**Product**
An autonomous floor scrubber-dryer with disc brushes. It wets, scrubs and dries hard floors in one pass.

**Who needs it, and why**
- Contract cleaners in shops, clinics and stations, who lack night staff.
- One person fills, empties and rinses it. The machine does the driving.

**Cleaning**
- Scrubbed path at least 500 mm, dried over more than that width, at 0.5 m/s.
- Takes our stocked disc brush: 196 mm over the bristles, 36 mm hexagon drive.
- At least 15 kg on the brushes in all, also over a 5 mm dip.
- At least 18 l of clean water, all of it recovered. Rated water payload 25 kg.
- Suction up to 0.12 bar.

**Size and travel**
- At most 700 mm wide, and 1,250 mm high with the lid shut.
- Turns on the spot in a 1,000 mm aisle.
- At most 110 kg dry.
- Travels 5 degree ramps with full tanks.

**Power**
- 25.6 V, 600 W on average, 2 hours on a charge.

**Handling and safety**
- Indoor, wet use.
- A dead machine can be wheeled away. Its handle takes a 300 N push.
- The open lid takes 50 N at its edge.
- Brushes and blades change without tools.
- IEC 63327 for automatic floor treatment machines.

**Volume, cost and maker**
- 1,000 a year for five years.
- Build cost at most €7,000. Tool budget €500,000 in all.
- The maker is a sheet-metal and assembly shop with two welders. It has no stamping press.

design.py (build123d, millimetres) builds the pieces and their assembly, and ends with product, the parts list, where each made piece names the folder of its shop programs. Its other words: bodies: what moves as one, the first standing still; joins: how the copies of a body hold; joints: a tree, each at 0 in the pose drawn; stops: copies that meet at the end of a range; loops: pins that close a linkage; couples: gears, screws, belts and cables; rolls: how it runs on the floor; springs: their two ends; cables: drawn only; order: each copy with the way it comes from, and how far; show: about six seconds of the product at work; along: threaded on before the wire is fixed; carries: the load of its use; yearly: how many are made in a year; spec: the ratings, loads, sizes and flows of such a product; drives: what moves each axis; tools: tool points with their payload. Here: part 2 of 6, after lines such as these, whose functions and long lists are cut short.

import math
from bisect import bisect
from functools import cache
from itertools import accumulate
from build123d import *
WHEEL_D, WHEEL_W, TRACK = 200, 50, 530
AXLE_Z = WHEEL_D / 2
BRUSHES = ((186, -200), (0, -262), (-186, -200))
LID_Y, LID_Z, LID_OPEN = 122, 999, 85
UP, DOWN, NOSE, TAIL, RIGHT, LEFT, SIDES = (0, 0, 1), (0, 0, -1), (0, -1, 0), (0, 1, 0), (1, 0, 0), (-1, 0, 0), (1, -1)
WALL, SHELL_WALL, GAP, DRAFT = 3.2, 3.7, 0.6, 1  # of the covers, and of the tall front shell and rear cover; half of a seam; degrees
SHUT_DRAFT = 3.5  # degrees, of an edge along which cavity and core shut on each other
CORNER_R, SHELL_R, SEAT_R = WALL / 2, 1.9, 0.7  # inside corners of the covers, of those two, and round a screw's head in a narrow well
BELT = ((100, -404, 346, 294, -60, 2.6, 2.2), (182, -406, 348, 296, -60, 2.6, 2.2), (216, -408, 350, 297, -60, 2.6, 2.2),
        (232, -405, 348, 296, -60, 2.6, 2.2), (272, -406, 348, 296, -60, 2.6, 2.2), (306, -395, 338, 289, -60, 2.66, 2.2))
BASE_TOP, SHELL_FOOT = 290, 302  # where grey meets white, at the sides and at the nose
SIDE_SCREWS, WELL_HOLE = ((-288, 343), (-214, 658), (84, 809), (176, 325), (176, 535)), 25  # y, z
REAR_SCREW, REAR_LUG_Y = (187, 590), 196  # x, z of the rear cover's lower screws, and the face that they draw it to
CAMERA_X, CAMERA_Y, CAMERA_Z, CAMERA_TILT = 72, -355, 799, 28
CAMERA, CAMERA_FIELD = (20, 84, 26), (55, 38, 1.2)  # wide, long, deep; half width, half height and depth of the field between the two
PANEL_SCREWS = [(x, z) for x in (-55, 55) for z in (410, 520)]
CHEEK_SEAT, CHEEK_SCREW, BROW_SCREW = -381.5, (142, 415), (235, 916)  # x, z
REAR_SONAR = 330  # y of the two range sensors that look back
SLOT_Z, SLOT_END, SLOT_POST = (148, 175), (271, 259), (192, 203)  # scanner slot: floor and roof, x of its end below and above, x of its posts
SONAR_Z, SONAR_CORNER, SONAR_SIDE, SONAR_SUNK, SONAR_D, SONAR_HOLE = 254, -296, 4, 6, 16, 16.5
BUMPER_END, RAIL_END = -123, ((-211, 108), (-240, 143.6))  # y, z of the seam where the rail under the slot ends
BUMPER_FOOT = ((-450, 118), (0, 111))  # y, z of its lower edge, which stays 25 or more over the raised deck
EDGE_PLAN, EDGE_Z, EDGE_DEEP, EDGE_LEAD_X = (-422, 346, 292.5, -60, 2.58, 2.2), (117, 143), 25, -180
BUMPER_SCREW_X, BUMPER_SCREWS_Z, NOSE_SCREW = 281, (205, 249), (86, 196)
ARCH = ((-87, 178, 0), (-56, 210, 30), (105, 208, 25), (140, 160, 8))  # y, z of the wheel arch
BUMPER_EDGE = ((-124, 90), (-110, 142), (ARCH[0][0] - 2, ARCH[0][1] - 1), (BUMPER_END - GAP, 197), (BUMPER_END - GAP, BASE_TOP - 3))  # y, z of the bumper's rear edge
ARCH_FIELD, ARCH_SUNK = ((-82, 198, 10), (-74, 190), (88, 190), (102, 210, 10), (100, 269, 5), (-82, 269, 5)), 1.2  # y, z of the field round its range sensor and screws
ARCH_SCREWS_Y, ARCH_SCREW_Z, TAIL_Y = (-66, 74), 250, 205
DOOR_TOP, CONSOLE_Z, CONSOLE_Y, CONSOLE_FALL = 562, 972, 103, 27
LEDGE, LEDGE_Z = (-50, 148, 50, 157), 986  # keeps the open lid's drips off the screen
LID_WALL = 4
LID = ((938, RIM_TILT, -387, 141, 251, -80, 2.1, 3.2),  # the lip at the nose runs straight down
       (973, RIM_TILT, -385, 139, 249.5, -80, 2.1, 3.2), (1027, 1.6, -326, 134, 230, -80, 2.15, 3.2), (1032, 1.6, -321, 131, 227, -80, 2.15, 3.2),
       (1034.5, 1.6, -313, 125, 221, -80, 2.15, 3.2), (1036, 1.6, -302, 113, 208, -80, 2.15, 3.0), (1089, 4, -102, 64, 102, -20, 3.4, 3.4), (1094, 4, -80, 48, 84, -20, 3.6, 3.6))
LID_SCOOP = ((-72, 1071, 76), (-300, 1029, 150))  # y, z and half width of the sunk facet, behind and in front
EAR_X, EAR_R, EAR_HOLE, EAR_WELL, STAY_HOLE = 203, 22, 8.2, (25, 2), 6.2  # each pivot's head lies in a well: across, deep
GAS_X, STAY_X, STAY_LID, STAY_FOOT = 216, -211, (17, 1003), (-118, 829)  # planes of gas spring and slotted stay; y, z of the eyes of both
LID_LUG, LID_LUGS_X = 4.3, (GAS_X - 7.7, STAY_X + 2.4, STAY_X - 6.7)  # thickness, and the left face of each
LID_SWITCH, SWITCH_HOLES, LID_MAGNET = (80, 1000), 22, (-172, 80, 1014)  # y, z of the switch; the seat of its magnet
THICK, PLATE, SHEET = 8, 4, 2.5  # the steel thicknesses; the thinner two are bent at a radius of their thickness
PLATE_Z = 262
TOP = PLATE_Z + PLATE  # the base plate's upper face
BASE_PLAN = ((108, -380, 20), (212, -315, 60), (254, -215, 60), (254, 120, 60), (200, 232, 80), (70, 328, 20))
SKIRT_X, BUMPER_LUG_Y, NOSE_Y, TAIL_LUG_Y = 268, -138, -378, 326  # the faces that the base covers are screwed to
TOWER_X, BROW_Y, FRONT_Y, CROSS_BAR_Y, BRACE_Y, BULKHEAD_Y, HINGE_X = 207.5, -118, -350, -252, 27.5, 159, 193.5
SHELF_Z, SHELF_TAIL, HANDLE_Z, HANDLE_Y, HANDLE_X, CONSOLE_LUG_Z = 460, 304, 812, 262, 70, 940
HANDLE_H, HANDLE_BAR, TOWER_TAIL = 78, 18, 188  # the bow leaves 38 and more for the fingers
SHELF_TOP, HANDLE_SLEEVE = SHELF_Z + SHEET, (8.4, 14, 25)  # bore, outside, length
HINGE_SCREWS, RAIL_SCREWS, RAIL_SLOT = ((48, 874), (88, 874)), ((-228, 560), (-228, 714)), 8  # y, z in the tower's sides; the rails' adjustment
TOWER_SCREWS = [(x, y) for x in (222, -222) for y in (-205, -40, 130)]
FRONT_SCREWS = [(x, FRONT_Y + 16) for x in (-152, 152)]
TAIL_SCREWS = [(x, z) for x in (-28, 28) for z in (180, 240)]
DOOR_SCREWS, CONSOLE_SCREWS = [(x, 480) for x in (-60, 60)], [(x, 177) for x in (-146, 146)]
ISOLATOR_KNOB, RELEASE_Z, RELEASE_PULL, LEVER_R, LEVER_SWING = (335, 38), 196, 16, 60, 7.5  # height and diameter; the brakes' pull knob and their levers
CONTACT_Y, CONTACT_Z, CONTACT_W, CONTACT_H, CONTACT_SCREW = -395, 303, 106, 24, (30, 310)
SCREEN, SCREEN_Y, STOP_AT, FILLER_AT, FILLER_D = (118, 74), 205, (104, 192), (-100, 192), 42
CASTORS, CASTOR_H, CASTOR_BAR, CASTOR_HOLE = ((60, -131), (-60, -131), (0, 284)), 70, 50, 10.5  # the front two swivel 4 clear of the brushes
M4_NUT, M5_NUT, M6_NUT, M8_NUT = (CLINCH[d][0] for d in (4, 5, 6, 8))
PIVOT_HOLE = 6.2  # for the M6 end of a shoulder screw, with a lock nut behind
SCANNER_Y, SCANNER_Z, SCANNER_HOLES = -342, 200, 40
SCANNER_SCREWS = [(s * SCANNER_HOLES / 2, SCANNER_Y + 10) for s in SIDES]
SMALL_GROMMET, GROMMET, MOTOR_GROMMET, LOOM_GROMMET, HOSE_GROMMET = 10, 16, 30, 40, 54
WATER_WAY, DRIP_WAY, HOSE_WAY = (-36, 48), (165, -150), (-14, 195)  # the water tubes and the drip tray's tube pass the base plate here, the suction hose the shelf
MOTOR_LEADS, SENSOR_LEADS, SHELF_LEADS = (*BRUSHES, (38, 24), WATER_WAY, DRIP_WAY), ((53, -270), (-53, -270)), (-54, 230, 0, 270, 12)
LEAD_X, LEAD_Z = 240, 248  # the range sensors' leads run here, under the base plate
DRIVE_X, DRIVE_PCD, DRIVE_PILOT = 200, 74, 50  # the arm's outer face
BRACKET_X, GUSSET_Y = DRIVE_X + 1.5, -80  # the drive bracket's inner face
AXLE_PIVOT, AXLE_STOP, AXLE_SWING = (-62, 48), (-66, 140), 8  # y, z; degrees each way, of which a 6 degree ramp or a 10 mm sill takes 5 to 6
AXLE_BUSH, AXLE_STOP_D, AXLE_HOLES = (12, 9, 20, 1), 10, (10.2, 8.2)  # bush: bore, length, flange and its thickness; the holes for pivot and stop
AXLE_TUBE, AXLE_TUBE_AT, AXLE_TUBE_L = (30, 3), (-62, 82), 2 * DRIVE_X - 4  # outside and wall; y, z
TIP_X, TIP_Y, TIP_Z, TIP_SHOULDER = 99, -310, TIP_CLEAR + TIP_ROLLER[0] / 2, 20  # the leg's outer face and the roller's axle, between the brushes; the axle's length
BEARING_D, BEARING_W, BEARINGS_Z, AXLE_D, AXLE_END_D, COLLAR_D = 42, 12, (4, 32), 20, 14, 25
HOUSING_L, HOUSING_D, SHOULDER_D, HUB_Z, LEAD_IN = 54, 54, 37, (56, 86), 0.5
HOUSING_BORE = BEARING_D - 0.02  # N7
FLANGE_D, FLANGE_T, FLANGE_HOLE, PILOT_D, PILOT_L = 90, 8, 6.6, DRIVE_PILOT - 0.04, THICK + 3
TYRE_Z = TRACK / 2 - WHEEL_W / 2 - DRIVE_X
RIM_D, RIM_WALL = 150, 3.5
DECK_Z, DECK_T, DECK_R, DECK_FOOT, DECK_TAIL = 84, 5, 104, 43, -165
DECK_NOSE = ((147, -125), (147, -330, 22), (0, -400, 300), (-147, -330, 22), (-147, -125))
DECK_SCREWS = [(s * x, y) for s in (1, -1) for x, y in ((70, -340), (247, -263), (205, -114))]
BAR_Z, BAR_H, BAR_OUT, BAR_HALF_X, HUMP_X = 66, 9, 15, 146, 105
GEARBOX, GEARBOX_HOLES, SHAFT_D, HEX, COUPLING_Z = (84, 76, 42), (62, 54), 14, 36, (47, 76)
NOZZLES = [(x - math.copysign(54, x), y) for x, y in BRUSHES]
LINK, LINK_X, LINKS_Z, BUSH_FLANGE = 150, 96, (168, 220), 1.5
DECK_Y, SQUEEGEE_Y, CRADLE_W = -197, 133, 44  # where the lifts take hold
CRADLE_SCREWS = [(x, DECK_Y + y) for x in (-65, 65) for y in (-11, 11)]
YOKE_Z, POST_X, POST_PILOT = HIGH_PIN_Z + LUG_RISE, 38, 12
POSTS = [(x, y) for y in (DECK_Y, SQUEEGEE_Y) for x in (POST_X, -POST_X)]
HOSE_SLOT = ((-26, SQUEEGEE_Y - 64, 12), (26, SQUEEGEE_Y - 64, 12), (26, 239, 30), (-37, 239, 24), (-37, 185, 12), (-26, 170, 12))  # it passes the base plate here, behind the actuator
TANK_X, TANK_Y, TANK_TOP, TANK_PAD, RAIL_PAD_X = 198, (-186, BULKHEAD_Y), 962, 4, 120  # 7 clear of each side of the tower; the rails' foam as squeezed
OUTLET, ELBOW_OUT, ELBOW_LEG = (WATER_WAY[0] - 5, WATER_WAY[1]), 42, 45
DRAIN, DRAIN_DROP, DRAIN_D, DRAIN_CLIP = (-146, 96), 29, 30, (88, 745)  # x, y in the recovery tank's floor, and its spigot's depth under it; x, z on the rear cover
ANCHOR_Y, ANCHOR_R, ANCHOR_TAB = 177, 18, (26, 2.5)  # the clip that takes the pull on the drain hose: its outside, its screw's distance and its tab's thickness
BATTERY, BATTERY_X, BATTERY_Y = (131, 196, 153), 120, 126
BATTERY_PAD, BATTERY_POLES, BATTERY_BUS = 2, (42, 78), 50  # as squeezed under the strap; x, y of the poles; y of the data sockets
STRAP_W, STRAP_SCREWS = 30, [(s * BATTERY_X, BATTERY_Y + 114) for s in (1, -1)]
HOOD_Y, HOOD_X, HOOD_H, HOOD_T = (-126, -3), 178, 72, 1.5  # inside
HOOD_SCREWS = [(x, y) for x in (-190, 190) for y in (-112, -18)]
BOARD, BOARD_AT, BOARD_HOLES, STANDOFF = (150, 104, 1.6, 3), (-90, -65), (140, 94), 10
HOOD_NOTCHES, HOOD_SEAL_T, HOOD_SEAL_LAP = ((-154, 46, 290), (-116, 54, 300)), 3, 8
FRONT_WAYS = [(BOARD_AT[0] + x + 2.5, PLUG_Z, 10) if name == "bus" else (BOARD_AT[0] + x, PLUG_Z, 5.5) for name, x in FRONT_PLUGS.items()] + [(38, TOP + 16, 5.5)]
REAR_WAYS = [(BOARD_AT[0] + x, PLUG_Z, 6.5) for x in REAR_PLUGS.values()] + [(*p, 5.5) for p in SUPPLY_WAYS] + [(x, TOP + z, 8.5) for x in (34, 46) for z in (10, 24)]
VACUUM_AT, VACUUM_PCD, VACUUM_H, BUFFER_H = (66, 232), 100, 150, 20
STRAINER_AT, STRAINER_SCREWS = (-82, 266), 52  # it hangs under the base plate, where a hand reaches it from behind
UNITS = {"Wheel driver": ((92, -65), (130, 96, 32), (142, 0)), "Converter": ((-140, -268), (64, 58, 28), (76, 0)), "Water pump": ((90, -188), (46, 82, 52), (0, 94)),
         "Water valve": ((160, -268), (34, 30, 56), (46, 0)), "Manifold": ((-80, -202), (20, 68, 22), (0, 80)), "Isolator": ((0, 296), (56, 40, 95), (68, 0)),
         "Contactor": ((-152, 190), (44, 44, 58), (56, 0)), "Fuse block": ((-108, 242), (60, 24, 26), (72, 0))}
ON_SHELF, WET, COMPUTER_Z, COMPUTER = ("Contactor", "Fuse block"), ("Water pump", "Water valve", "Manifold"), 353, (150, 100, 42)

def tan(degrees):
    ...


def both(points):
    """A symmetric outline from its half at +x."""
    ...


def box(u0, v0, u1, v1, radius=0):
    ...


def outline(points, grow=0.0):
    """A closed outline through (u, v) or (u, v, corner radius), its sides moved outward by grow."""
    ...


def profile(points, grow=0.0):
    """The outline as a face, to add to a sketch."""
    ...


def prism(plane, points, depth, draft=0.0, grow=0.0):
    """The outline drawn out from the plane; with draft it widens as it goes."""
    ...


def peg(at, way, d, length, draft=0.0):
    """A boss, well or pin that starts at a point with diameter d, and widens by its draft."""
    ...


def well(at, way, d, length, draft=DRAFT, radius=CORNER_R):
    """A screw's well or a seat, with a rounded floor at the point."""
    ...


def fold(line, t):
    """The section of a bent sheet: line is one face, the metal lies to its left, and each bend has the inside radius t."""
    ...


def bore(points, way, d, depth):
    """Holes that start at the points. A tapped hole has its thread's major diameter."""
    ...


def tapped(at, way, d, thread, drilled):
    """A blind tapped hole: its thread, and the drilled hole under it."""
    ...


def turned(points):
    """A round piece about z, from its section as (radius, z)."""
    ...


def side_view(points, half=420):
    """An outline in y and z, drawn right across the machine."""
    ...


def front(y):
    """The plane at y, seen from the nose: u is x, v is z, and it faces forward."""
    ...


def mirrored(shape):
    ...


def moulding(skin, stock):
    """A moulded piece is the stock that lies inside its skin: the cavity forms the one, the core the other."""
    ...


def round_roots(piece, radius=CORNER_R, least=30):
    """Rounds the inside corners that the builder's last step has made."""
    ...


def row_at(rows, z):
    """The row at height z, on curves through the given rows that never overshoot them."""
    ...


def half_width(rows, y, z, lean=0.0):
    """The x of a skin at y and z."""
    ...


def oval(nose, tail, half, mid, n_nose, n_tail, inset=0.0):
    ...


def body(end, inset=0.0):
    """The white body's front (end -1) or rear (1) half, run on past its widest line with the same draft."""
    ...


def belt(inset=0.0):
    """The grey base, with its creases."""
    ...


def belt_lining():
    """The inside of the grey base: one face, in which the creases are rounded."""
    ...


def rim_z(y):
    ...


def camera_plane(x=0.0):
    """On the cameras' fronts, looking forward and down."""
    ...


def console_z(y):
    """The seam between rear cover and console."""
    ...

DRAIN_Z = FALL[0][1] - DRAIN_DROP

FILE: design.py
@cache
def console():
    """Carries screen, stop button and filler."""
    under = lambda z: Solid.make_box(700, 700, 400, Plane((-350, -300, z - 400)))
    ledge = lambda inset: prism(Plane.XY.offset(LEDGE_Z - inset), box(*LEDGE, 4), -24, 2 * DRAFT, -inset)
    with BuildPart() as skin:
        add(body(1))
        add(under(CONSOLE_Z), mode=Mode.INTERSECT)
        add(ledge(0))
        round_roots(skin)
        for x, y in CONSOLE_SCREWS:
            add(well((x, y, CONSOLE_LUG_Z + WALL), UP, 13, 40), mode=Mode.SUBTRACT)
    with BuildPart() as stock:
        add(side_view([(CONSOLE_Y + 1, console_z(CONSOLE_Y + 1) + GAP), (340, console_z(340) + GAP), (340, 995), (CONSOLE_Y, 995)]))
        add([body(1, WALL) & under(CONSOLE_Z - WALL), ledge(WALL - 0.6)], mode=Mode.SUBTRACT)
        round_roots(stock)
        for x, y in CONSOLE_SCREWS:
            add(peg((x, y, CONSOLE_LUG_Z), (0, 0, 1), 18, 35, DRAFT))
            round_roots(stock)
            add(peg((x, y, CONSOLE_LUG_Z + 6), (0, 0, -1), 5.8, 8, DRAFT), mode=Mode.SUBTRACT)
        add(prism(Plane.XY.offset(CONSOLE_Z), box(-SCREEN[0] / 2, SCREEN_Y - SCREEN[1] / 2, SCREEN[0] / 2, SCREEN_Y + SCREEN[1] / 2, 3), -8, DRAFT), mode=Mode.SUBTRACT)
        for at, d in ((STOP_AT, 22.3), (FILLER_AT, FILLER_D + 0.5)):
            add(peg((*at, CONSOLE_Z + 1), (0, 0, -1), d, 8), mode=Mode.SUBTRACT)
    return skin.part, stock.part


def make_console():
    return moulding(*console())


def lid_body(inset=0.0):
    sections = []
    for k, (z, tilt, *plan) in enumerate(LID):
        down, across = ((1, 1), (0.2, 1), (0.45, 1), (0.75, 0.7), (0.95, 0.3), (1, 0.25), (1, 0.3), (1, 0.15))[k]
        sections.append(Pos(0, 0, z - down * inset) * Rot(tilt, 0, 0) * oval(*plan, across * inset))
    return Solid.make_loft(sections, ruled=True)


def lid_scoop(grow=0.0):
    (y0, z0, w0), (y1, z1, w1) = LID_SCOOP
    floor = Plane((0, y0, z0 - grow), (1, 0, 0), (0, z1 - z0, y0 - y1))
    return prism(floor, both([(w1, y1 - y0, 20), (w0, 0, 16)]), 40, 35, grow / 2)


def lid_barrel(inset=0.0):
    """The hump across the lid's tail, whose ends are its ears."""
    with BuildPart() as barrel:
        add(side_view([(50, 930), (LID_Y + EAR_R + 1.5 - inset, 930), (LID_Y + EAR_R - inset, LID_Z + EAR_R - inset, EAR_R - inset), (50, LID_Z + EAR_R + 12 - inset)]))
        add(prism(Plane.XY.offset(LID_Z + 40), box(-EAR_X + 0.7, 0, EAR_X - 0.7, 200), -120, DRAFT, -inset), mode=Mode.INTERSECT)
    return barrel.part


def ear_wells():
    return [peg((s * (EAR_X - EAR_WELL[1]), LID_Y, LID_Z), (s, 0, 0), EAR_WELL[0], 70, DRAFT) for s in SIDES]


def over_lid_edge():
    """All that lies above the lid's lower edge, which rises round its ears."""
    return side_view([(-420, rim_z(-420) + 1), (100, rim_z(100) + 1), (106, LID_Z - EAR_R), (LID_Y + EAR_R + 2, LID_Z - EAR_R, EAR_R), (LID_Y + EAR_R + 4, 1120), (-420, 1120)])


def lid_notch():
    """The room that it needs to swing, between its ears"""
    half = EAR_X - LID_WALL - 2.2
    return prism(Plane.XY.offset(LID_Z + 5), box(-half, 70, half, 170), -EAR_R - 7, SHUT_DRAFT)


@cache
def lid():
    y, z = STAY_LID
    with BuildPart() as skin:
        add(lid_body())
        add(lid_scoop() & Solid.make_box(600, 600, 200, Plane((-300, -400, 0)).offset(LID[5][0] - 3)), mode=Mode.SUBTRACT)
        add(lid_barrel())
        add(ear_wells(), mode=Mode.SUBTRACT)
    with BuildPart() as stock:
        add(over_lid_edge())
        add(lid_body(LID_WALL) - (lid_scoop(LID_WALL) & Solid.make_box(600, 600, 200, Plane((-300, -400, 0)).offset(LID[5][0] - 3 - LID_WALL))), mode=Mode.SUBTRACT)
        add(lid_barrel(LID_WALL), mode=Mode.SUBTRACT)
        add(lid_notch(), mode=Mode.SUBTRACT)
        pad = prism(Plane.XY.offset(LID_Z - 14), box(EAR_X - LID_WALL - EAR_WELL[1] - 0.3, LID_Y - 14, EAR_X - 2, LID_Y + 14), 34, DRAFT / 2)
        add([pad, mirrored(pad)])  # behind the wells
        web = side_view([(y + 9, z - 9, 8), (y - 4, z - 9, 8), (y - 54, z + 16), (y - 54, z + 40), (y + 9.8, z + 40)])
        add([web & prism(Plane.XY.offset(z - 10), box(x + 0.1, y - 52, x + LID_LUG - 0.1, y + 10), 46, DRAFT / 2) for x in LID_LUGS_X])
        add(peg(LID_MAGNET, UP, 7.5, 28, DRAFT))
        add(peg((*LID_MAGNET[:2], LID_MAGNET[2] + 18), DOWN, 2.5, 19, DRAFT / 2), mode=Mode.SUBTRACT)
    return skin.part, stock.part


def make_lid():
    with BuildPart() as cover:
        add(moulding(*lid()))
        for s in (1, -1):
            add(peg((s * 190, LID_Y, LID_Z), (s, 0, 0), EAR_HOLE, 20), mode=Mode.SUBTRACT)
        add([peg((x - 1, *STAY_LID), RIGHT, STAY_HOLE, LID_LUG + 2) for x in LID_LUGS_X], mode=Mode.SUBTRACT)
    return cover.part


def sonar_planes():
    """The floors of the range sensors' pockets: nose, the two corners, the two sides, and two in the tail."""
    def pair(y):
        way = Vector(2, half_width(BELT, y - 1, SONAR_Z) - half_width(BELT, y + 1, SONAR_Z)).normalized()
        return [((s * half_width(BELT, y, SONAR_Z), y), (s * way.X, way.Y)) for s in SIDES]

    side = half_width(BELT, SONAR_SIDE, SONAR_Z)
    spots = [((0, row_at(BELT, SONAR_Z)[1]), (0, -1)), *pair(SONAR_CORNER), *(((s * side, SONAR_SIDE), (s, 0)) for s in SIDES), *pair(REAR_SONAR)]
    return [Plane((*at, SONAR_Z), (-n[1], n[0], 0), (*n, 0)).offset(-SONAR_SUNK) for at, n in spots]


def sonar_pocket(plane, grow=0.0):
    floor, deep = both([(25, -11.5, 6), (31, 11.5, 3)]), 9 + grow
    lean = plane.x_dir * (deep * plane.z_dir.X * plane.z_dir.Y * 1.5)  # at the corners it opens toward the nose
    pocket = Solid.make_loft([plane.offset(-grow) * outline(floor, grow / 3), Pos(lean) * (plane.offset(9) * outline(floor, grow / 3 + deep * tan(52)))], ruled=True)
    return pocket if grow else pocket.fillet(CORNER_R, pocket.faces().sort_by(Axis(plane.origin, plane.z_dir))[0].edges())


def edge_seat(grow=0.0):
    """The step under the scanner slot that the safety edge lies in; grown, it is the back of the seat's walls."""
    (y0, z0), (y1, z1) = RAIL_END
    step = prism(Plane.YZ.offset(-320), [(-450, z0), (y0, z0), (y1, z1), (-450, z1 + 2.2)], 640, grow=grow)
    return step - Solid.extrude(Pos(0, 0, z0 - 10) * Face(oval(*EDGE_PLAN, EDGE_DEEP + grow)), (0, 0, 60))


@cache
def bumper():
    pockets = sonar_planes()[:3]
    grooves = lambda y, grow: [prism(front(y), box(s * (BUMPER_SCREW_X - 7), z - 8, s * 320, z + 8, 7), 130, DRAFT, grow) for s in SIDES for z in BUMPER_SCREWS_Z]
    fields = lambda y, grow: [prism(front(y), [(s * 287, 197.5), (s * 300, 180), (s * 330, 180), (s * 330, 263), (s * 287, 263, 4)], 90, DRAFT, grow) for s in SIDES]
    low, high = SLOT_Z
    with BuildPart() as skin:
        add(belt())
        add(side_view([*BUMPER_FOOT, (0, 0), (-450, 0)]), mode=Mode.SUBTRACT)
        add([edge_seat(), *grooves(BUMPER_LUG_Y - WALL, 0), *fields(BUMPER_LUG_Y - WALL, 0)], mode=Mode.SUBTRACT)
        round_roots(skin)
        add([sonar_pocket(p) for p in pockets], mode=Mode.SUBTRACT)
        add([well((s * NOSE_SCREW[0], NOSE_Y - WALL, NOSE_SCREW[1]), NOSE, 13, 40) for s in SIDES], mode=Mode.SUBTRACT)
    with BuildPart() as stock:
        add(side_view([(-430, 90), *BUMPER_EDGE, (-302, BASE_TOP), (-331, SHELL_FOOT - 2), (-430, SHELL_FOOT - 0.6)]))
        add(belt_lining() - edge_seat(WALL), mode=Mode.SUBTRACT)
        round_roots(stock)
        add([*grooves(BUMPER_LUG_Y, WALL - 0.4), *fields(BUMPER_LUG_Y, WALL - 0.2)])
        round_roots(stock, least=3)
        add([*(sonar_pocket(p, WALL) for p in pockets), *(peg((s * NOSE_SCREW[0], NOSE_Y, NOSE_SCREW[1]), NOSE, 18, 30, DRAFT) for s in SIDES)])
        round_roots(stock)
        add(peg((EDGE_LEAD_X, -380, sum(EDGE_Z) / 2), TAIL, 5, 60, DRAFT), mode=Mode.SUBTRACT)  # for the safety edge's lead
        for s in (1, -1):
            add([peg((s * BUMPER_SCREW_X, BUMPER_LUG_Y - 6, z), TAIL, 5.8, 6.5, DRAFT) for z in BUMPER_SCREWS_Z], mode=Mode.SUBTRACT)
            add(peg((s * NOSE_SCREW[0], NOSE_Y - 6, NOSE_SCREW[1]), (0, 1, 0), 5.8, 8, DRAFT), mode=Mode.SUBTRACT)
            slot = ((SLOT_POST[1] + 2, low), (SLOT_END[0] - 2, low), (SLOT_END[1] - 2, high), (SLOT_POST[1] + 2, high))
            add(prism(front(-412), [(s * x, z, SEAT_R) for x, z in slot], -215, DRAFT * 0.8), mode=Mode.SUBTRACT)
        add(prism(front(-412), box(-SLOT_POST[0], low, SLOT_POST[0], high, SEAT_R), -100, DRAFT * 0.8), mode=Mode.SUBTRACT)
        add(prism(front(-412), box(-13, 187, 13, 199, 2), -15, DRAFT), mode=Mode.SUBTRACT)  # the docking sensor's window
        add(prism(front(-412), box(-CONTACT_W / 2 - 1, CONTACT_Z - CONTACT_H / 2 - GAP, CONTACT_W / 2 + 1, 320), -30, DRAFT), mode=Mode.SUBTRACT)
    return skin.part, stock.part


def make_bumper():
    with BuildPart() as cover:
        add(moulding(*bumper()))
        for p in sonar_planes()[:3]:
            add(peg(p.offset(1).origin, -p.z_dir, SONAR_HOLE, 8), mode=Mode.SUBTRACT)
    return cover.part


@cache
def arch_cover():
    pocket = sonar_planes()[3]
    region = [(BUMPER_END + GAP, BASE_TOP - 3), (BUMPER_END + GAP, 198.5), *ARCH, (TAIL_Y - GAP, ARCH[-1][1], 0), (TAIL_Y - GAP, BASE_TOP - 1)]
    with BuildPart() as skin:
        add(belt())
        add(prism(Plane.YZ.offset(SKIRT_X), ARCH_FIELD, 35, 2 * DRAFT) - belt(ARCH_SUNK), mode=Mode.SUBTRACT)
        round_roots(skin, CORNER_R / 2)
        add(sonar_pocket(pocket), mode=Mode.SUBTRACT)
        for y in ARCH_SCREWS_Y:
            add(well((SKIRT_X + WALL, y, ARCH_SCREW_Z), RIGHT, 14, 40), mode=Mode.SUBTRACT)
    with BuildPart() as stock:
        add(prism(Plane.YZ.offset(215), region, 90, DRAFT * 0.7, -1))
        add(belt_lining(), mode=Mode.SUBTRACT)
        add([sonar_pocket(pocket, WALL), *(peg((SKIRT_X, y, ARCH_SCREW_Z), RIGHT, 19, 32, DRAFT) for y in ARCH_SCREWS_Y)])
        round_roots(stock)
        add([peg((SKIRT_X + 6, y, ARCH_SCREW_Z), LEFT, 5.8, 8, DRAFT) for y in ARCH_SCREWS_Y], mode=Mode.SUBTRACT)
    return skin.part, stock.part


def make_right_arch_cover():
    pocket = sonar_planes()[3]
    with BuildPart() as cover:
        add(moulding(*arch_cover()))
        add(peg(pocket.offset(1).origin, -pocket.z_dir, SONAR_HOLE, 8), mode=Mode.SUBTRACT)
    return cover.part


def make_left_arch_cover():
    return mirrored(make_right_arch_cover())


@cache
def tail_cover():
    pockets = sonar_planes()[5:]
    with BuildPart() as skin:
        add(belt())
        add([sonar_pocket(p) for p in pockets], mode=Mode.SUBTRACT)
        for x, z in TAIL_SCREWS:
            add(well((x, TAIL_LUG_Y + WALL, z), TAIL, 14, 40), mode=Mode.SUBTRACT)
    with BuildPart() as stock:
        add(side_view([(TAIL_Y + GAP, ARCH[-1][1]), (360, ARCH[-1][1] - 3), (360, BASE_TOP + 0.4), (TAIL_Y + GAP, BASE_TOP - 2)]))
        add(belt_lining(), mode=Mode.SUBTRACT)
        add([*(sonar_pocket(p, WALL) for p in pockets), *(peg((x, TAIL_LUG_Y, z), TAIL, 19, 30, DRAFT) for x, z in TAIL_SCREWS)])
        round_roots(stock)
        add(peg((0, 355, RELEASE_Z), NOSE, 29, 20, DRAFT), mode=Mode.SUBTRACT)  # for the brakes' pull knob
        add([peg((x, TAIL_LUG_Y + 6, z), NOSE, 5.8, 8, DRAFT) for x, z in TAIL_SCREWS], mode=Mode.SUBTRACT)
    return skin.part, stock.part


def make_tail_cover():
    with BuildPart() as cover:
        add(moulding(*tail_cover()))
        for p in sonar_planes()[5:]:
            add(peg(p.offset(1).origin, -p.z_dir, SONAR_HOLE, 8), mode=Mode.SUBTRACT)
    return cover.part


# ================================================================ chassis: 4 and 8 mm steel, MIG welded
def round_about(at, across, count=4, start=45):
    return [(at[0] + across / 2 * math.cos(math.radians(start + 360 * k / count)), at[1] + across / 2 * math.sin(math.radians(start + 360 * k / count))) for k in range(count)]


def corners_of(at, along_x, along_y):
    return [(at[0] + i * along_x / 2, at[1] + j * along_y / 2) for i in (-1, 1) for j in (-1, 1)]


def unit_screws(on_shelf):
    return [(x + s * dx / 2, y + s * dy / 2) for name, ((x, y), _, (dx, dy)) in UNITS.items() if (name in ON_SHELF) == on_shelf for s in (1, -1)]


def cut_holes(*groups):
    """In a sketch: round holes, each group a diameter and its places."""
    return [Pos(*p) * Face(Wire.make_circle(d / 2)) for d, places in groups for p in places]


STRAINER_FEET = [(STRAINER_AT[0] + s * STRAINER_SCREWS / 2, STRAINER_AT[1]) for s in SIDES]


def make_base_plate():
    with BuildPart() as plate:
        with BuildSketch(Plane.XY.offset(PLATE_Z)):
            add(profile(both(BASE_PLAN)))
            add([profile(box(-26, DECK_Y - 26, 26, DECK_Y + 64, 12)), profile(HOSE_SLOT)], mode=Mode.SUBTRACT)  # actuators and suction hose
            add(cut_holes((MOTOR_GROMMET, MOTOR_LEADS), (LOOM_GROMMET, SENSOR_LEADS), (GROMMET, NOZZLES[::2]), (POST_PILOT, POSTS), (10, SCANNER_SCREWS)), mode=Mode.SUBTRACT)
            add(cut_holes((M6_NUT, TOWER_SCREWS + STRAP_SCREWS), (5.5, FRONT_SCREWS), (4, HOOD_SCREWS + unit_screws(False) + STRAINER_FEET), (3, corners_of(BOARD_AT, *BOARD_HOLES))), mode=Mode.SUBTRACT)
        extrude(amount=PLATE)
        skirt = prism(front(ARCH_SCREWS_Y[1] + 16), fold([(SKIRT_X, ARCH_SCREW_Z - 14), (SKIRT_X, TOP), (250, TOP)], PLATE), ARCH_SCREWS_Y[1] - ARCH_SCREWS_Y[0] + 32)
        add([skirt, mirrored(skirt)])
        for s in (1, -1):
            add(bore([(s * SKIRT_X, y, ARCH_SCREW_Z) for y in ARCH_SCREWS_Y], (-s, 0, 0), M5_NUT, PLATE), mode=Mode.SUBTRACT)
            add(peg((s * SKIRT_X, SONAR_SIDE, LEAD_Z), (-s, 0, 0), SMALL_GROMMET, PLATE), mode=Mode.SUBTRACT)
    return plate.part


def make_right_drive_bracket():
    """Carries the axle's pivot and stop, and the end of the bumper; its neck passes between deck and bearing housing."""
    lug, bend, (y, z), nose = BUMPER_SCREWS_Z[0] - 13, BUMPER_LUG_Y + 12, AXLE_PIVOT, GUSSET_Y - 7
    with BuildPart() as bracket:
        with BuildSketch(Plane.YZ.offset(BRACKET_X)):
            add(profile([(bend, PLATE_Z), (bend, lug - 8, 10), (nose, 120, 20), (nose, z + 10, 20), (y - 12, z - 14, 12), (y + 14, z - 14, 12), (y + 14, z + 12, 10), (y + 4, 85, 30), (y + 4, 122, 30), (-16, 200, 30), (-16, PLATE_Z)]))
            add(cut_holes(*zip(AXLE_HOLES, ([AXLE_PIVOT], [AXLE_STOP]))), mode=Mode.SUBTRACT)
        extrude(amount=PLATE)
        add(prism(Plane.XY.offset(lug), fold([(BRACKET_X, bend), (BRACKET_X, BUMPER_LUG_Y), (BUMPER_SCREW_X + 7.5, BUMPER_LUG_Y)], PLATE), PLATE_Z - lug))
        add(bore([(BUMPER_SCREW_X, BUMPER_LUG_Y, z) for z in BUMPER_SCREWS_Z], (0, 1, 0), M5_NUT, PLATE), mode=Mode.SUBTRACT)
        add(peg((LEAD_X, BUMPER_LUG_Y, LEAD_Z), TAIL, GROMMET, PLATE), mode=Mode.SUBTRACT)
    return bracket.part


def make_left_drive_bracket():
    return mirrored(make_right_drive_bracket())


def make_gusset():
    """Braces the drive bracket against the base plate."""
    x, foot = BRACKET_X + PLATE, AXLE_PIVOT[1] + 14
    with BuildPart() as gusset:
        with BuildSketch(front(PLATE / 2)):
            add(profile([(x, PLATE_Z), (x + 28, PLATE_Z), (x + 28, PLATE_Z - 80), (x + 8, foot), (x, foot)]))
        extrude(amount=PLATE)
    return gusset.part


def make_axle_arm():
    """Two of them and a tube are the rocking frame; the ends of its slot stop it. x = 0 is its middle."""
    (y, z), (stop_y, stop_z), nose = AXLE_PIVOT, AXLE_STOP, AXLE_TUBE_AT[0] - 23
    reach, angle, r = math.dist(AXLE_PIVOT, AXLE_STOP), math.degrees(math.atan2(stop_z - z, stop_y - y)), FLANGE_D / 2 + 3
    with BuildPart() as arm:
        with BuildSketch(Plane.YZ.offset(-THICK / 2)):
            add(profile([(nose, z + 14, 20), (y - 15, z - 17, 15), (y + 15, z - 17, 15), (y + 36, AXLE_Z - r, 20), (r, AXLE_Z - r, 44), (r, AXLE_Z + r, 44), (stop_y + 36, AXLE_Z + r, 12), (stop_y + 22, stop_z + 15, 12),
                         (stop_y - 27, stop_z + 15, 14), (stop_y - 27, stop_z - 14, 12), (nose, stop_z - 30, 12)]))
            add(cut_holes((DRIVE_PILOT + 0.3, [(0, AXLE_Z)]), (FLANGE_HOLE, round_about((0, AXLE_Z), DRIVE_PCD)), (AXLE_BUSH[0] + 2, [AXLE_PIVOT]), (AXLE_TUBE[0] + 0.3, [AXLE_TUBE_AT])), mode=Mode.SUBTRACT)
            SlotArc(Edge.make_circle(reach, Plane((y, z, 0)), angle - AXLE_SWING + 0.1, angle + AXLE_SWING - 0.1), AXLE_STOP_D + 0.3, mode=Mode.SUBTRACT)
        extrude(amount=THICK)
    return arm.part


def make_axle_tube():
    with BuildPart() as tube:
        add(turned(box(AXLE_TUBE[0] / 2 - AXLE_TUBE[1], 0, AXLE_TUBE[0] / 2, AXLE_TUBE_L)))
    return tube.part


def make_castor_arm():
    """Two of them reach forward from the axle tube, and hold the castor bar between them."""
    (y, z), r, nose, foot = AXLE_TUBE_AT, AXLE_TUBE[0] / 2 + 7, CASTORS[0][1] - CASTOR_BAR / 2, CASTOR_H - PLATE
    with BuildPart() as arm:
        with BuildSketch(Plane.YZ):
            add(profile([(nose, foot, 3), (y - 40, foot, 20), (y - 12, z - r, 20), (y + r, z - r, 20), (y + r, z + r, 20), (y - 12, z + r, 20), (nose, CASTOR_H + THICK + PLATE, 3)]))
            add(cut_holes((AXLE_TUBE[0] + 0.3, [AXLE_TUBE_AT])), mode=Mode.SUBTRACT)
        extrude(amount=PLATE)
    return arm.part


def make_link_plate():
    ys, foot, nose = (DECK_Y + LINK, SQUEEGEE_Y - LINK), LINKS_Z[0] - 16, DECK_Y + 41
    with BuildPart() as plate:
        with BuildSketch(Plane.YZ):
            add(profile([(nose, PLATE_Z), (nose, PLATE_Z - 22, 10), (ys[0] - 14, foot, 15), (0, foot, 10), (0, PLATE_Z)]))
            add(cut_holes((PIVOT_HOLE, [(y, z) for y in ys for z in LINKS_Z])), mode=Mode.SUBTRACT)
        extrude(amount=PLATE)
    return plate.part

def make_roller_leg():
    """Reaches down through the deck for an anti-tip roller; its head runs back as a rib under the base plate."""
    half, waist, rib, tail = 11, SLOT_Z[0], PLATE_Z - 12, TIP_Y + 66
    with BuildPart() as leg:
        with BuildSketch(Plane.YZ):
            add(profile([(TIP_Y - 30, PLATE_Z), (TIP_Y - half, waist, 40), (TIP_Y - half, TIP_Z - half, 10), (TIP_Y + half, TIP_Z - half, 10), (TIP_Y + half, waist, 40), (TIP_Y + 26, rib, 5), (tail, rib, 5), (tail, PLATE_Z)]))
            add(cut_holes((8, [(TIP_Y, TIP_Z)])), mode=Mode.SUBTRACT)  # M8
        extrude(amount=THICK)
    return leg.part


def make_castor_bar():
    with BuildPart() as bar:
        with BuildSketch(Plane.XY.offset(CASTOR_H)):
            with Locations((0, CASTORS[0][1])):
                Rectangle(2 * (LINK_X - PLATE), CASTOR_BAR)
            add(cut_holes((CASTOR_HOLE, CASTORS[:2])), mode=Mode.SUBTRACT)
        extrude(amount=THICK)
    return bar.part


def make_tail_bracket():
    with BuildPart() as bracket:
        add(prism(Plane.YZ.offset(-42), fold([(CASTORS[2][1] - 46, CASTOR_H), (TAIL_LUG_Y, CASTOR_H), (TAIL_LUG_Y, PLATE_Z)], PLATE), 84))
        add([peg((*CASTORS[2], CASTOR_H), UP, CASTOR_HOLE, PLATE), peg((0, TAIL_LUG_Y, RELEASE_Z), NOSE, SONAR_HOLE, PLATE)], mode=Mode.SUBTRACT)
        add(bore([(x, TAIL_LUG_Y, z) for x, z in TAIL_SCREWS], (0, -1, 0), M5_NUT, PLATE), mode=Mode.SUBTRACT)
    return bracket.part


def make_tail_strut():
    with BuildPart() as strut:
        with BuildSketch(front(CASTORS[2][1] - 36)):
            add(profile(box(-30, CASTOR_H + PLATE, 30, PLATE_Z)))
        extrude(amount=PLATE)
    return strut.part


def make_nose_bracket():
    foot, bend = NOSE_SCREW[1] - 10, SCANNER_Z + 12
    with BuildPart() as bracket:
        with BuildSketch(front(NOSE_Y + PLATE)):
            add(profile(both([(16, LEAD_Z - 14, 6), (16, PLATE_Z), (100, PLATE_Z), (100, foot, 6), (66, foot, 6), (44, bend + 2), (38, bend + 2), (32, bend + 2)])))
        extrude(amount=PLATE)
        add(prism(Plane.YZ.offset(-32), fold([(NOSE_Y, bend + 2), (NOSE_Y, SCANNER_Z), (SCANNER_Y + 30, SCANNER_Z)], PLATE), 64))
        add(bore([(s * NOSE_SCREW[0], NOSE_Y, NOSE_SCREW[1]) for s in (1, -1)], (0, 1, 0), M5_NUT, PLATE), mode=Mode.SUBTRACT)
        add(bore([(*p, SCANNER_Z) for p in SCANNER_SCREWS], (0, 0, 1), 4.5, PLATE), mode=Mode.SUBTRACT)
    return bracket.part


# ================================================================ tower: 2.5 and 4 mm steel, MIG welded
def tower_side(stay_hole):
    foot, brow, tail, (lug_x, lug_z) = TOP + 8, BROW_Y + 8, BULKHEAD_Y + PLATE + 3, REAR_SCREW
    with BuildPart() as side:
        with BuildSketch(Plane.YZ.offset(TOWER_X - SHEET)):
            add(profile([(-302, foot, 5), (TOWER_TAIL, foot, 5), (TOWER_TAIL, 635, 10), (tail, 690, 10), (tail, 795, 10), (104, 898, 10), (10, 898, 20), (brow + 30, 928, 10), (brow, 928), (brow, 880, 20), (-260, 705, 20), (-260, 410, 20), (-302, 370, 10)]))
            add([profile(box(*corners, 25)) for corners in ((-235, 305, -5, 432), (56, 305, 130, 432), (-185, 495, 125, 625), (-170, 660, 125, 778))], mode=Mode.SUBTRACT)
            add(cut_holes((M5_NUT, SIDE_SCREWS), (stay_hole, [STAY_FOOT]), (7, HINGE_SCREWS)), mode=Mode.SUBTRACT)
            with Locations(*RAIL_SCREWS):
                SlotCenterToCenter(RAIL_SLOT, 5.5, mode=Mode.SUBTRACT)
        extrude(amount=SHEET)
        add(prism(front(145), fold([(TOWER_X - SHEET, foot), (TOWER_X - SHEET, TOP), (234, TOP)], SHEET), 370))
        add(prism(Plane.XY.offset(904), fold([(TOWER_X - SHEET, brow), (TOWER_X - SHEET, BROW_Y), (BROW_SCREW[0] + 7.5, BROW_Y)], SHEET), 24))
        add(prism(Plane.XY.offset(lug_z - 12), fold([(TOWER_X, TOWER_TAIL), (TOWER_X, REAR_LUG_Y), (lug_x - 10, REAR_LUG_Y)], SHEET), 24))
        add(bore([(x, y, TOP) for x, y in TOWER_SCREWS if x > 0], (0, 0, 1), 7, SHEET), mode=Mode.SUBTRACT)
        add(peg((lug_x, REAR_LUG_Y, lug_z), NOSE, M5_NUT, SHEET), mode=Mode.SUBTRACT)
        add(peg((BROW_SCREW[0], BROW_Y, BROW_SCREW[1]), (0, 1, 0), M5_NUT, SHEET), mode=Mode.SUBTRACT)
    return side.part


def make_right_tower_side():
    return tower_side(PIVOT_HOLE - 1)


def make_left_tower_side():
    return mirrored(tower_side(PIVOT_HOLE))


ANCHOR_SCREW = (DRAIN[0] - ANCHOR_TAB[0], ANCHOR_Y, DRAIN_Z - ANCHOR_R)


def make_hose_lug():
    """Stands on the left tower side under the drain hose, for its anchor clip."""
    x, y, z = ANCHOR_SCREW
    with BuildPart() as lug:
        with BuildSketch(Plane.XY.offset(z - PLATE)):
            add(profile([(SHEET - TOWER_X, y - 11), (DRAIN[0] + 6, y - 11, 5), (DRAIN[0] + 6, y + 11, 5), (SHEET - TOWER_X, y + 11)]))
            add(cut_holes((M6_NUT, [(x, y)])), mode=Mode.SUBTRACT)
        extrude(amount=PLATE)
    return lug.part


VACUUM_FEET = round_about(VACUUM_AT, VACUUM_PCD, 3, 180)


def make_shelf():
    half, nose = TOWER_X - SHEET, TANK_Y[0] - 14
    with BuildPart() as shelf:
        with BuildSketch(Plane.XY.offset(SHELF_Z)):
            add(profile(both([(half, nose + 8), (half, 180, 10), (168, 242, 30), (92, SHELF_TAIL - 8)])))
            add([profile(box(-170, -160, -20, -5, 25)), profile(box(20, -160, 170, -5, 25)), profile(box(*SHELF_LEADS))], mode=Mode.SUBTRACT)
            add(cut_holes((HOSE_GROMMET, [HOSE_WAY]), (36, [OUTLET]), (M4_NUT, unit_screws(True)), (6.6, VACUUM_FEET)), mode=Mode.SUBTRACT)
        extrude(amount=SHEET)
        add(prism(Plane.YZ.offset(-190), fold([(nose, SHELF_Z + 16), (nose, SHELF_Z), (nose + 8, SHELF_Z)], SHEET), 380))
        add(prism(Plane.YZ.offset(-78), fold([(SHELF_TAIL - 8, SHELF_Z), (SHELF_TAIL, SHELF_Z), (SHELF_TAIL, SHELF_Z + 32)], SHEET), 156))
        add(bore([(x, SHELF_TAIL, z) for x, z in DOOR_SCREWS], (0, -1, 0), M5_NUT, SHEET), mode=Mode.SUBTRACT)
    return shelf.part


STRAP_TOP = BATTERY[2] + BATTERY_PAD + SHEET


def make_brace():
    """The wall that keeps the tower from swaying under the shelf; the battery straps hook into it."""
    half = TOWER_X - SHEET
    with BuildPart() as brace:
        with BuildSketch(front(BRACE_Y)):
            add(profile(both([(62, SHELF_Z - 22, 15), (62, TOP), (half, TOP), (half, SHELF_Z)])))
            add([profile(box(x - STRAP_W / 2 - 2, TOP + STRAP_TOP - 5, x + STRAP_W / 2 + 2, TOP + STRAP_TOP)) for x, _ in STRAP_SCREWS], mode=Mode.SUBTRACT)
            add(cut_holes((90, [(s * 133, 340) for s in SIDES])), mode=Mode.SUBTRACT)
        extrude(amount=SHEET)
    return brace.part


def make_bulkhead():
    """The tanks stand against it, with 15 and more round every fitting; it carries the handle, and its two horns the console."""
    half, bend, (x, y) = TOWER_X - SHEET, CONSOLE_LUG_Z - 12, CONSOLE_SCREWS[1]
    with BuildPart() as wall:
        with BuildSketch(front(BULKHEAD_Y + PLATE)):
            add(profile(both([(half, SHELF_TOP), (half, 795), (x + 12, bend - 8), (x + 12, bend), (x - 12, bend), (x - 12, bend - 8), (105, 850, 20)])))
            add([profile(box(20, 500, 170, 765, 25)), profile(box(-185, 575, -15, 690, 20)), profile(box(-170, 715, -15, 765, 20))], mode=Mode.SUBTRACT)
        extrude(amount=PLATE)
        lug = prism(Plane.YZ.offset(x - 12), fold([(y + 8, CONSOLE_LUG_Z), (BULKHEAD_Y, CONSOLE_LUG_Z), (BULKHEAD_Y, bend)], PLATE), 24)
        add([lug, mirrored(lug)])
        add(bore([(*p, CONSOLE_LUG_Z) for p in CONSOLE_SCREWS], (0, 0, -1), M5_NUT, PLATE), mode=Mode.SUBTRACT)
    return wall.part


SWITCH_SCREWS = [(LID_SWITCH[0] + s * SWITCH_HOLES / 2, LID_SWITCH[1]) for s in SIDES]


def make_right_hinge_bracket():
    """Screwed on once the tanks are in; it rises ahead of the console, and reaches back to the lid's pivot."""
    x, foot, knee, top, tail = TOWER_X - SHEET, 858, 904, LID_Z + 11, CONSOLE_Y - 3
    with BuildPart() as bracket:
        add(prism(front(LID_Y + 11), fold([(x, foot), (x, knee), (HINGE_X, knee + 25), (HINGE_X, top)], PLATE), 100))
        add(side_view([(36, foot, 8), (tail, foot, 8), (tail, CONSOLE_Z + 4, 6), (LID_Y + 11, LID_Z - 9, 10), (LID_Y + 11, top, 10), (62, top, 6), (62, knee - 10), (36, knee - 10, 8)]), mode=Mode.INTERSECT)
        add([*bore([(x, *p) for p in HINGE_SCREWS], LEFT, M6_NUT, PLATE), peg((HINGE_X, LID_Y, LID_Z), LEFT, M5_NUT, PLATE), *bore([(HINGE_X, *p) for p in SWITCH_SCREWS], LEFT, 3, PLATE)], mode=Mode.SUBTRACT)
    return bracket.part


def make_left_hinge_bracket():
    return mirrored(make_right_hinge_bracket())


def make_tank_rail():
    """Its foam pads press a tank against the bulkhead; slots in the tower take up the moulding's scatter. z = 0 is its middle."""
    half, y = TOWER_X - SHEET, RAIL_SCREWS[0][0]
    with BuildPart() as rail:
        add(prism(Plane.XY.offset(-15), fold(both([(half, y - 10), (half, TANK_Y[0] - TANK_PAD)]), SHEET), 30))
        add(peg((-half, y, 0), RIGHT, M5_NUT, 2 * half), mode=Mode.SUBTRACT)
    return rail.part


def camera_screws():
    """On the bracket's back, facing back."""
    return [camera_plane(x).from_local_coords((0, v, 1 - CAMERA[2] - SHEET)) for x in (CAMERA_X, -CAMERA_X) for v in (-22.5, 22.5)]


def make_camera_bracket():
    """The tower's front cross bar, whose tongue leans forward to carry the cameras."""
    y, seat = CROSS_BAR_Y - SHEET, camera_plane().from_local_coords((0, 40, 1 - CAMERA[2]))
    bend = seat.Z - (y - seat.Y) / tan(CAMERA_TILT)
    with BuildPart() as bracket:
        with BuildSketch(front(y + SHEET)):
            add(profile(both([(TOWER_X - SHEET, bend - 38), (TOWER_X - SHEET, 700), (98, 700, 5), (98, bend - 10), (90, bend - 10)])))
        extrude(amount=SHEET)
        add(prism(Plane.YZ.offset(-90), fold([(seat.Y, seat.Z), (y, bend), (y, bend - 10)], SHEET), 180))
        add(prism(camera_plane().offset(-40), box(-52, -125, 52, 12, 15), 20), mode=Mode.SUBTRACT)
        add(bore(camera_screws(), camera_plane().z_dir, 3.4, SHEET), mode=Mode.SUBTRACT)
    return bracket.part


def make_handle_bracket():
    with BuildPart() as bracket:
        add(prism(Plane.XY.offset(HANDLE_Z - 15), fold(both([(156, BULKHEAD_Y + PLATE), (156, BULKHEAD_Y + 24), (HANDLE_X + 22, HANDLE_Y)]), PLATE), 30))
        add(bore([(s * HANDLE_X, HANDLE_Y, HANDLE_Z) for s in (1, -1)], (0, -1, 0), M8_NUT, PLATE), mode=Mode.SUBTRACT)
    return bracket.part


COMPUTER_SCREWS = [(s * (COMPUTER[0] / 2 + 6), COMPUTER_Z) for s in (1, -1)]


def make_front_bracket():
    with BuildPart() as bracket:
        with BuildSketch(front(FRONT_Y + SHEET)):
            add(profile(both([(162, TOP + 8), (155, 430, 10), (70, 533, 10)])))
            add([profile(box(-35, 425, 35, 505, 15)), profile(box(-55, 286, 55, 385, 15)), *(profile(box(s * 98, 296, s * 138, 392, 15)) for s in SIDES)], mode=Mode.SUBTRACT)
            add(cut_holes((M5_NUT, [(s * CHEEK_SCREW[0], CHEEK_SCREW[1]) for s in (1, -1)]), (4.8, PANEL_SCREWS), (M4_NUT, COMPUTER_SCREWS)), mode=Mode.SUBTRACT)
        extrude(amount=SHEET)
        add(prism(Plane.YZ.offset(-162), fold([(FRONT_Y, TOP + 8), (FRONT_Y, TOP), (FRONT_Y + 26, TOP)], SHEET), 324))
        add(bore([(*p, TOP) for p in FRONT_SCREWS], (0, 0, 1), M5_NUT, SHEET), mode=Mode.SUBTRACT)
    return bracket.part


def make_battery_strap():
    """Its tongue hooks into the brace; with its one screw out, strap and battery slide out to the tail."""
    half, high, foot = BATTERY[1] / 2 + 0.5, STRAP_TOP - SHEET, STRAP_SCREWS[1][1] - BATTERY_Y
    with BuildPart() as strap:
        add(prism(Plane.YZ.offset(-STRAP_W / 2), fold([(BRACE_Y - BATTERY_Y - 10, high), (half, high), (half, 0), (foot + 10, 0)], SHEET), STRAP_W))
        side = BATTERY[0] / 2 + 0.5
        add(prism(front(STRAP_W / 2), fold([(-side, high - 24), (-side, high), (side, high), (side, high - 24)], SHEET), STRAP_W))
        add(peg((0, foot, 0), UP, 7, SHEET), mode=Mode.SUBTRACT)
    return strap.part


def make_electronics_hood():
    """A box, shut on top and on all four sides."""
    (nose, tail), roof, corner = HOOD_Y, TOP + HOOD_H, HOOD_T + 0.5
    with BuildPart() as hood:
        add(prism(front(tail - corner), fold([(-199, TOP), (-HOOD_X, TOP), (-HOOD_X, roof), (HOOD_X, roof), (HOOD_X, TOP), (199, TOP)], HOOD_T), tail - nose - 2 * corner))
        add(prism(Plane.YZ.offset(corner - HOOD_X), fold([(nose, TOP + 0.5), (nose, roof), (tail, roof), (tail, TOP + 0.5)], HOOD_T), 2 * (HOOD_X - corner)))
        add([prism(front(y + 3), box(x0, TOP - 5, x1, top, 4), 6) for y, (x0, x1, top) in zip(HOOD_Y, HOOD_NOTCHES)], mode=Mode.SUBTRACT)
        add(bore([(*p, TOP) for p in HOOD_SCREWS], UP, 5, HOOD_T), mode=Mode.SUBTRACT)
    return hood.part


def hood_seal(notch, ways):
    """Lies flat, with the machine's x and z as its x and y. A knife cut leads each cable in from the lower edge; it has no width"""
    x0, x1, top = notch
    with BuildPart() as seal:
        with BuildSketch():
            add(profile(box(x0 - HOOD_SEAL_LAP, TOP, x1 + HOOD_SEAL_LAP, top + HOOD_SEAL_LAP)))
            add(cut_holes(*((d, [(x, z)]) for x, z, d in ways)), mode=Mode.SUBTRACT)
        extrude(amount=HOOD_SEAL_T)
    return seal.part


def make_front_hood_seal():
    return hood_seal(HOOD_NOTCHES[0], FRONT_WAYS)


def make_rear_hood_seal():
    return hood_seal(HOOD_NOTCHES[1], REAR_WAYS)


def make_cleaning_board():
    with BuildPart() as board:
        with BuildSketch():
            RectangleRounded(*BOARD[:2], BOARD[3])
            with GridLocations(*BOARD_HOLES, 2, 2):
                Circle(1.6, mode=Mode.SUBTRACT)
        extrude(amount=BOARD[2])
    return board.part


# ================================================================ wheel drive; z runs outward from the arm's face
AXLE_KEYS = ((5, 20, -13 - THICK, AXLE_END_D), (6, 20, 71, AXLE_D))  # width, length, middle, on diameter (DIN 6885 A)
KEY_SUNK = {5: 3, 6: 3.5}
AXLE_TAP = (8, 20, 26)  # M8: thread and drilled depth


def keyway(w, length, z, d):
    """The seat of a parallel key in a shaft along z, toward +x."""
    return prism(Plane.YZ.offset(d / 2 - KEY_SUNK[w]), box(-w / 2, z - length / 2, w / 2, z + length / 2, w / 2), 6)


def key_top(w, d):
    return d / 2 + w - KEY_SUNK[w] + 0.3


def key_slot(w, d, z0, z1):
    """Its way through the hub."""
    return Solid.make_box(key_top(w, d), w, z1 - z0, Plane((0, -w / 2, z0)))


def make_bearing_housing():
    r, pilot, (a, b) = HOUSING_BORE / 2, PILOT_D / 2, BEARINGS_Z
    with BuildPart() as housing:
        add(turned([(r + LEAD_IN, -PILOT_L), (pilot - LEAD_IN, -PILOT_L), (pilot, LEAD_IN - PILOT_L), (pilot, 0), (FLANGE_D / 2, 0), (FLANGE_D / 2, FLANGE_T), (HOUSING_D / 2, FLANGE_T), (HOUSING_D / 2, HOUSING_L),
                    (r + LEAD_IN, HOUSING_L), (r, HOUSING_L - LEAD_IN), (r, b), (SHOULDER_D / 2, b), (SHOULDER_D / 2, a + BEARING_W), (r, a + BEARING_W), (r, LEAD_IN - PILOT_L)]))
        add(bore([(*p, 0) for p in round_about((0, 0), DRIVE_PCD)], UP, FLANGE_HOLE, FLANGE_T), mode=Mode.SUBTRACT)
    return housing.part


CLIP_Z, CLIP_D = (BEARINGS_Z[0] - 1.5, BEARINGS_Z[0] - 0.2), 19  # DIN 471 groove
AXLE_START, AXLE_STEP, COLLAR_Z, AXLE_END, SLIP = -26 - THICK, 2 - THICK, BEARINGS_Z[1] + BEARING_W, HUB_Z[1] - 1, 0.02
SEAT_D = AXLE_D + 0.008  # k5, for the bearings


def make_axle():
    r, e, hub, c = SEAT_D / 2, (AXLE_END_D - SLIP) / 2, (AXLE_D - SLIP) / 2, LEAD_IN
    with BuildPart() as axle:
        add(turned([(0, AXLE_START), (e - c, AXLE_START), (e, AXLE_START + c), (e, AXLE_STEP), (r - c, AXLE_STEP), (r, AXLE_STEP + c), (r, CLIP_Z[0]), (CLIP_D / 2, CLIP_Z[0]), (CLIP_D / 2, CLIP_Z[1]), (r, CLIP_Z[1]),
                    (r, COLLAR_Z), (COLLAR_D / 2, COLLAR_Z), (COLLAR_D / 2, HUB_Z[0] - c), (COLLAR_D / 2 - c, HUB_Z[0]), (hub, HUB_Z[0]), (hub, AXLE_END - c), (hub - c, AXLE_END), (0, AXLE_END)]))
        add(tapped((0, 0, AXLE_END), DOWN, *AXLE_TAP), mode=Mode.SUBTRACT)
        add([keyway(*k) for k in AXLE_KEYS], mode=Mode.SUBTRACT)
    return axle.part


RIM_Z0, RIM_Z1 = TYRE_Z + 0.5, TYRE_Z + WHEEL_W - 0.5


@cache
def wheel_hub():
    """Die-cast, and pulled along the axle."""
    r, web = RIM_D / 2, HUB_Z[1]
    with BuildPart() as skin:
        add(turned([(0, 20), (r + 1.05, 20), (r, RIM_Z1), (r - RIM_WALL, RIM_Z1), (r - RIM_WALL - 0.1, web), (0, web)]))
    with BuildPart() as stock:
        add(turned([(9.6, HUB_Z[0]), (16.5, HUB_Z[0]), (17, web - 4.5, 2), (r - 4.5, web - 4.5, 2), (r - 3.2, RIM_Z0), (90, RIM_Z0), (90, 100), (8.7, 100)]))
        for k in range(6):
            add(Rot(0, 0, 30 + 60 * k) * prism(Plane.XY.offset(web - 20), box(14, -1.2, r - 2, 1.2), 18, 1.5 * DRAFT))
    return skin.part, stock.part


def make_wheel_hub():
    with BuildPart() as hub:
        add(moulding(*wheel_hub()))
        add([peg((0, 0, HUB_Z[0]), (0, 0, 1), AXLE_D, 40), key_slot(6, AXLE_D, *HUB_Z)], mode=Mode.SUBTRACT)
    return hub.part


def make_tyre():
    r, slope = RIM_D / 2, 1.05 / (RIM_Z1 - 20)
    with BuildPart() as tyre:
        add(turned([(r + slope * (RIM_Z1 - RIM_Z0), RIM_Z0), (WHEEL_D / 2, RIM_Z0, 6), (WHEEL_D / 2, RIM_Z1, 6), (r, RIM_Z1)]))
    return tyre.part


def make_wheel_cap():
    with BuildPart() as cap:
        with BuildSketch():
            Circle(RIM_D / 2 - RIM_WALL - 0.5)
            Circle(4.4, mode=Mode.SUBTRACT)
        extrude(amount=SHEET)
    return cap.part


# ================================================================ deck
def deck_plan(inset, z0, z1, draft=0.0, edge=0.0):
    """Two lobes over the outer brushes and a bow over the middle one; it narrows upward by its draft."""
    lean = (z1 - z0) * tan(draft)
    lobe = turned([(0, z0), (DECK_R - inset, z0), (DECK_R - inset - lean, z1, edge), (0, z1)])
    with BuildPart() as plan:
        add(prism(Plane.XY.offset(z1), DECK_NOSE, z0 - z1, draft, -inset - lean))
        add([Pos(*at) * lobe for at in BRUSHES[::2]])
    return plan.part


def make_deck_plate():
    with BuildPart() as plate:
        add(deck_plan(8, DECK_Z - DECK_T, DECK_Z))
        add(prism(Plane.XY.offset(DECK_Z), box(-122, DECK_TAIL, 122, -60, 8), -DECK_T), mode=Mode.SUBTRACT)
        add([prism(Plane.XY.offset(DECK_Z), box(s * (TIP_X - THICK - 9), -400, s * (TIP_X + 52), TIP_Y + 27, 6), -DECK_T) for s in SIDES], mode=Mode.SUBTRACT)  # the anti-tip rollers pass here
        with BuildSketch(Plane.XY.offset(DECK_Z)):
            add(cut_holes((40.3, BRUSHES), (5.5, [p for at in BRUSHES for p in corners_of(at, *GEARBOX_HOLES)]), (8.3, NOZZLES), (6.6, CRADLE_SCREWS), (M5_NUT, DECK_SCREWS)))
        extrude(amount=-DECK_T, mode=Mode.SUBTRACT)
    return plate.part


def deck_gap():
    """The deck cover is open here, toward the tail, for the cradle and the front castors"""
    return prism(Plane.XY.offset(DECK_Z + 8), box(-149, -200, 149, -60), -70, SHUT_DRAFT)


@cache
def deck_cover():
    top = DECK_Z + 3
    with BuildPart() as skin:
        add(deck_plan(-0.3, DECK_FOOT - 12, top, 1.5 * DRAFT, 8))
    with BuildPart() as stock:
        add(prism(Plane.XY.offset(DECK_FOOT), box(-310, -390, 310, -80), 60))
        add(deck_plan(2.7, DECK_FOOT - 14, DECK_Z, 1.5 * DRAFT, 3.5), mode=Mode.SUBTRACT)
        add([peg((*p, top + 5), (0, 0, -1), 2 * DECK_R - 50, 13, DRAFT) for p in BRUSHES[::2]], mode=Mode.SUBTRACT)  # the gearmotors stand in these
        add(prism(Plane.XY.offset(top + 5), both([(137, -190), (137, -326, 6), (120, -336, 6), (90, -336, 6), (80, -328, 6), (20, -340, 30)]), -13, DRAFT), mode=Mode.SUBTRACT)
        add(deck_gap(), mode=Mode.SUBTRACT)
        add([prism(Plane.XY.offset(BAR_Z + 5), box(p.X - 3.8, p.Y + 0.04, p.X + 3.8, p.Y + 9), -35, 1.5 * DRAFT) for p in bar_screws()], mode=Mode.SUBTRACT)
        add([peg((*p, top + 1), (0, 0, -1), 5.8, 6, DRAFT) for p in DECK_SCREWS], mode=Mode.SUBTRACT)
    return skin.part, stock.part
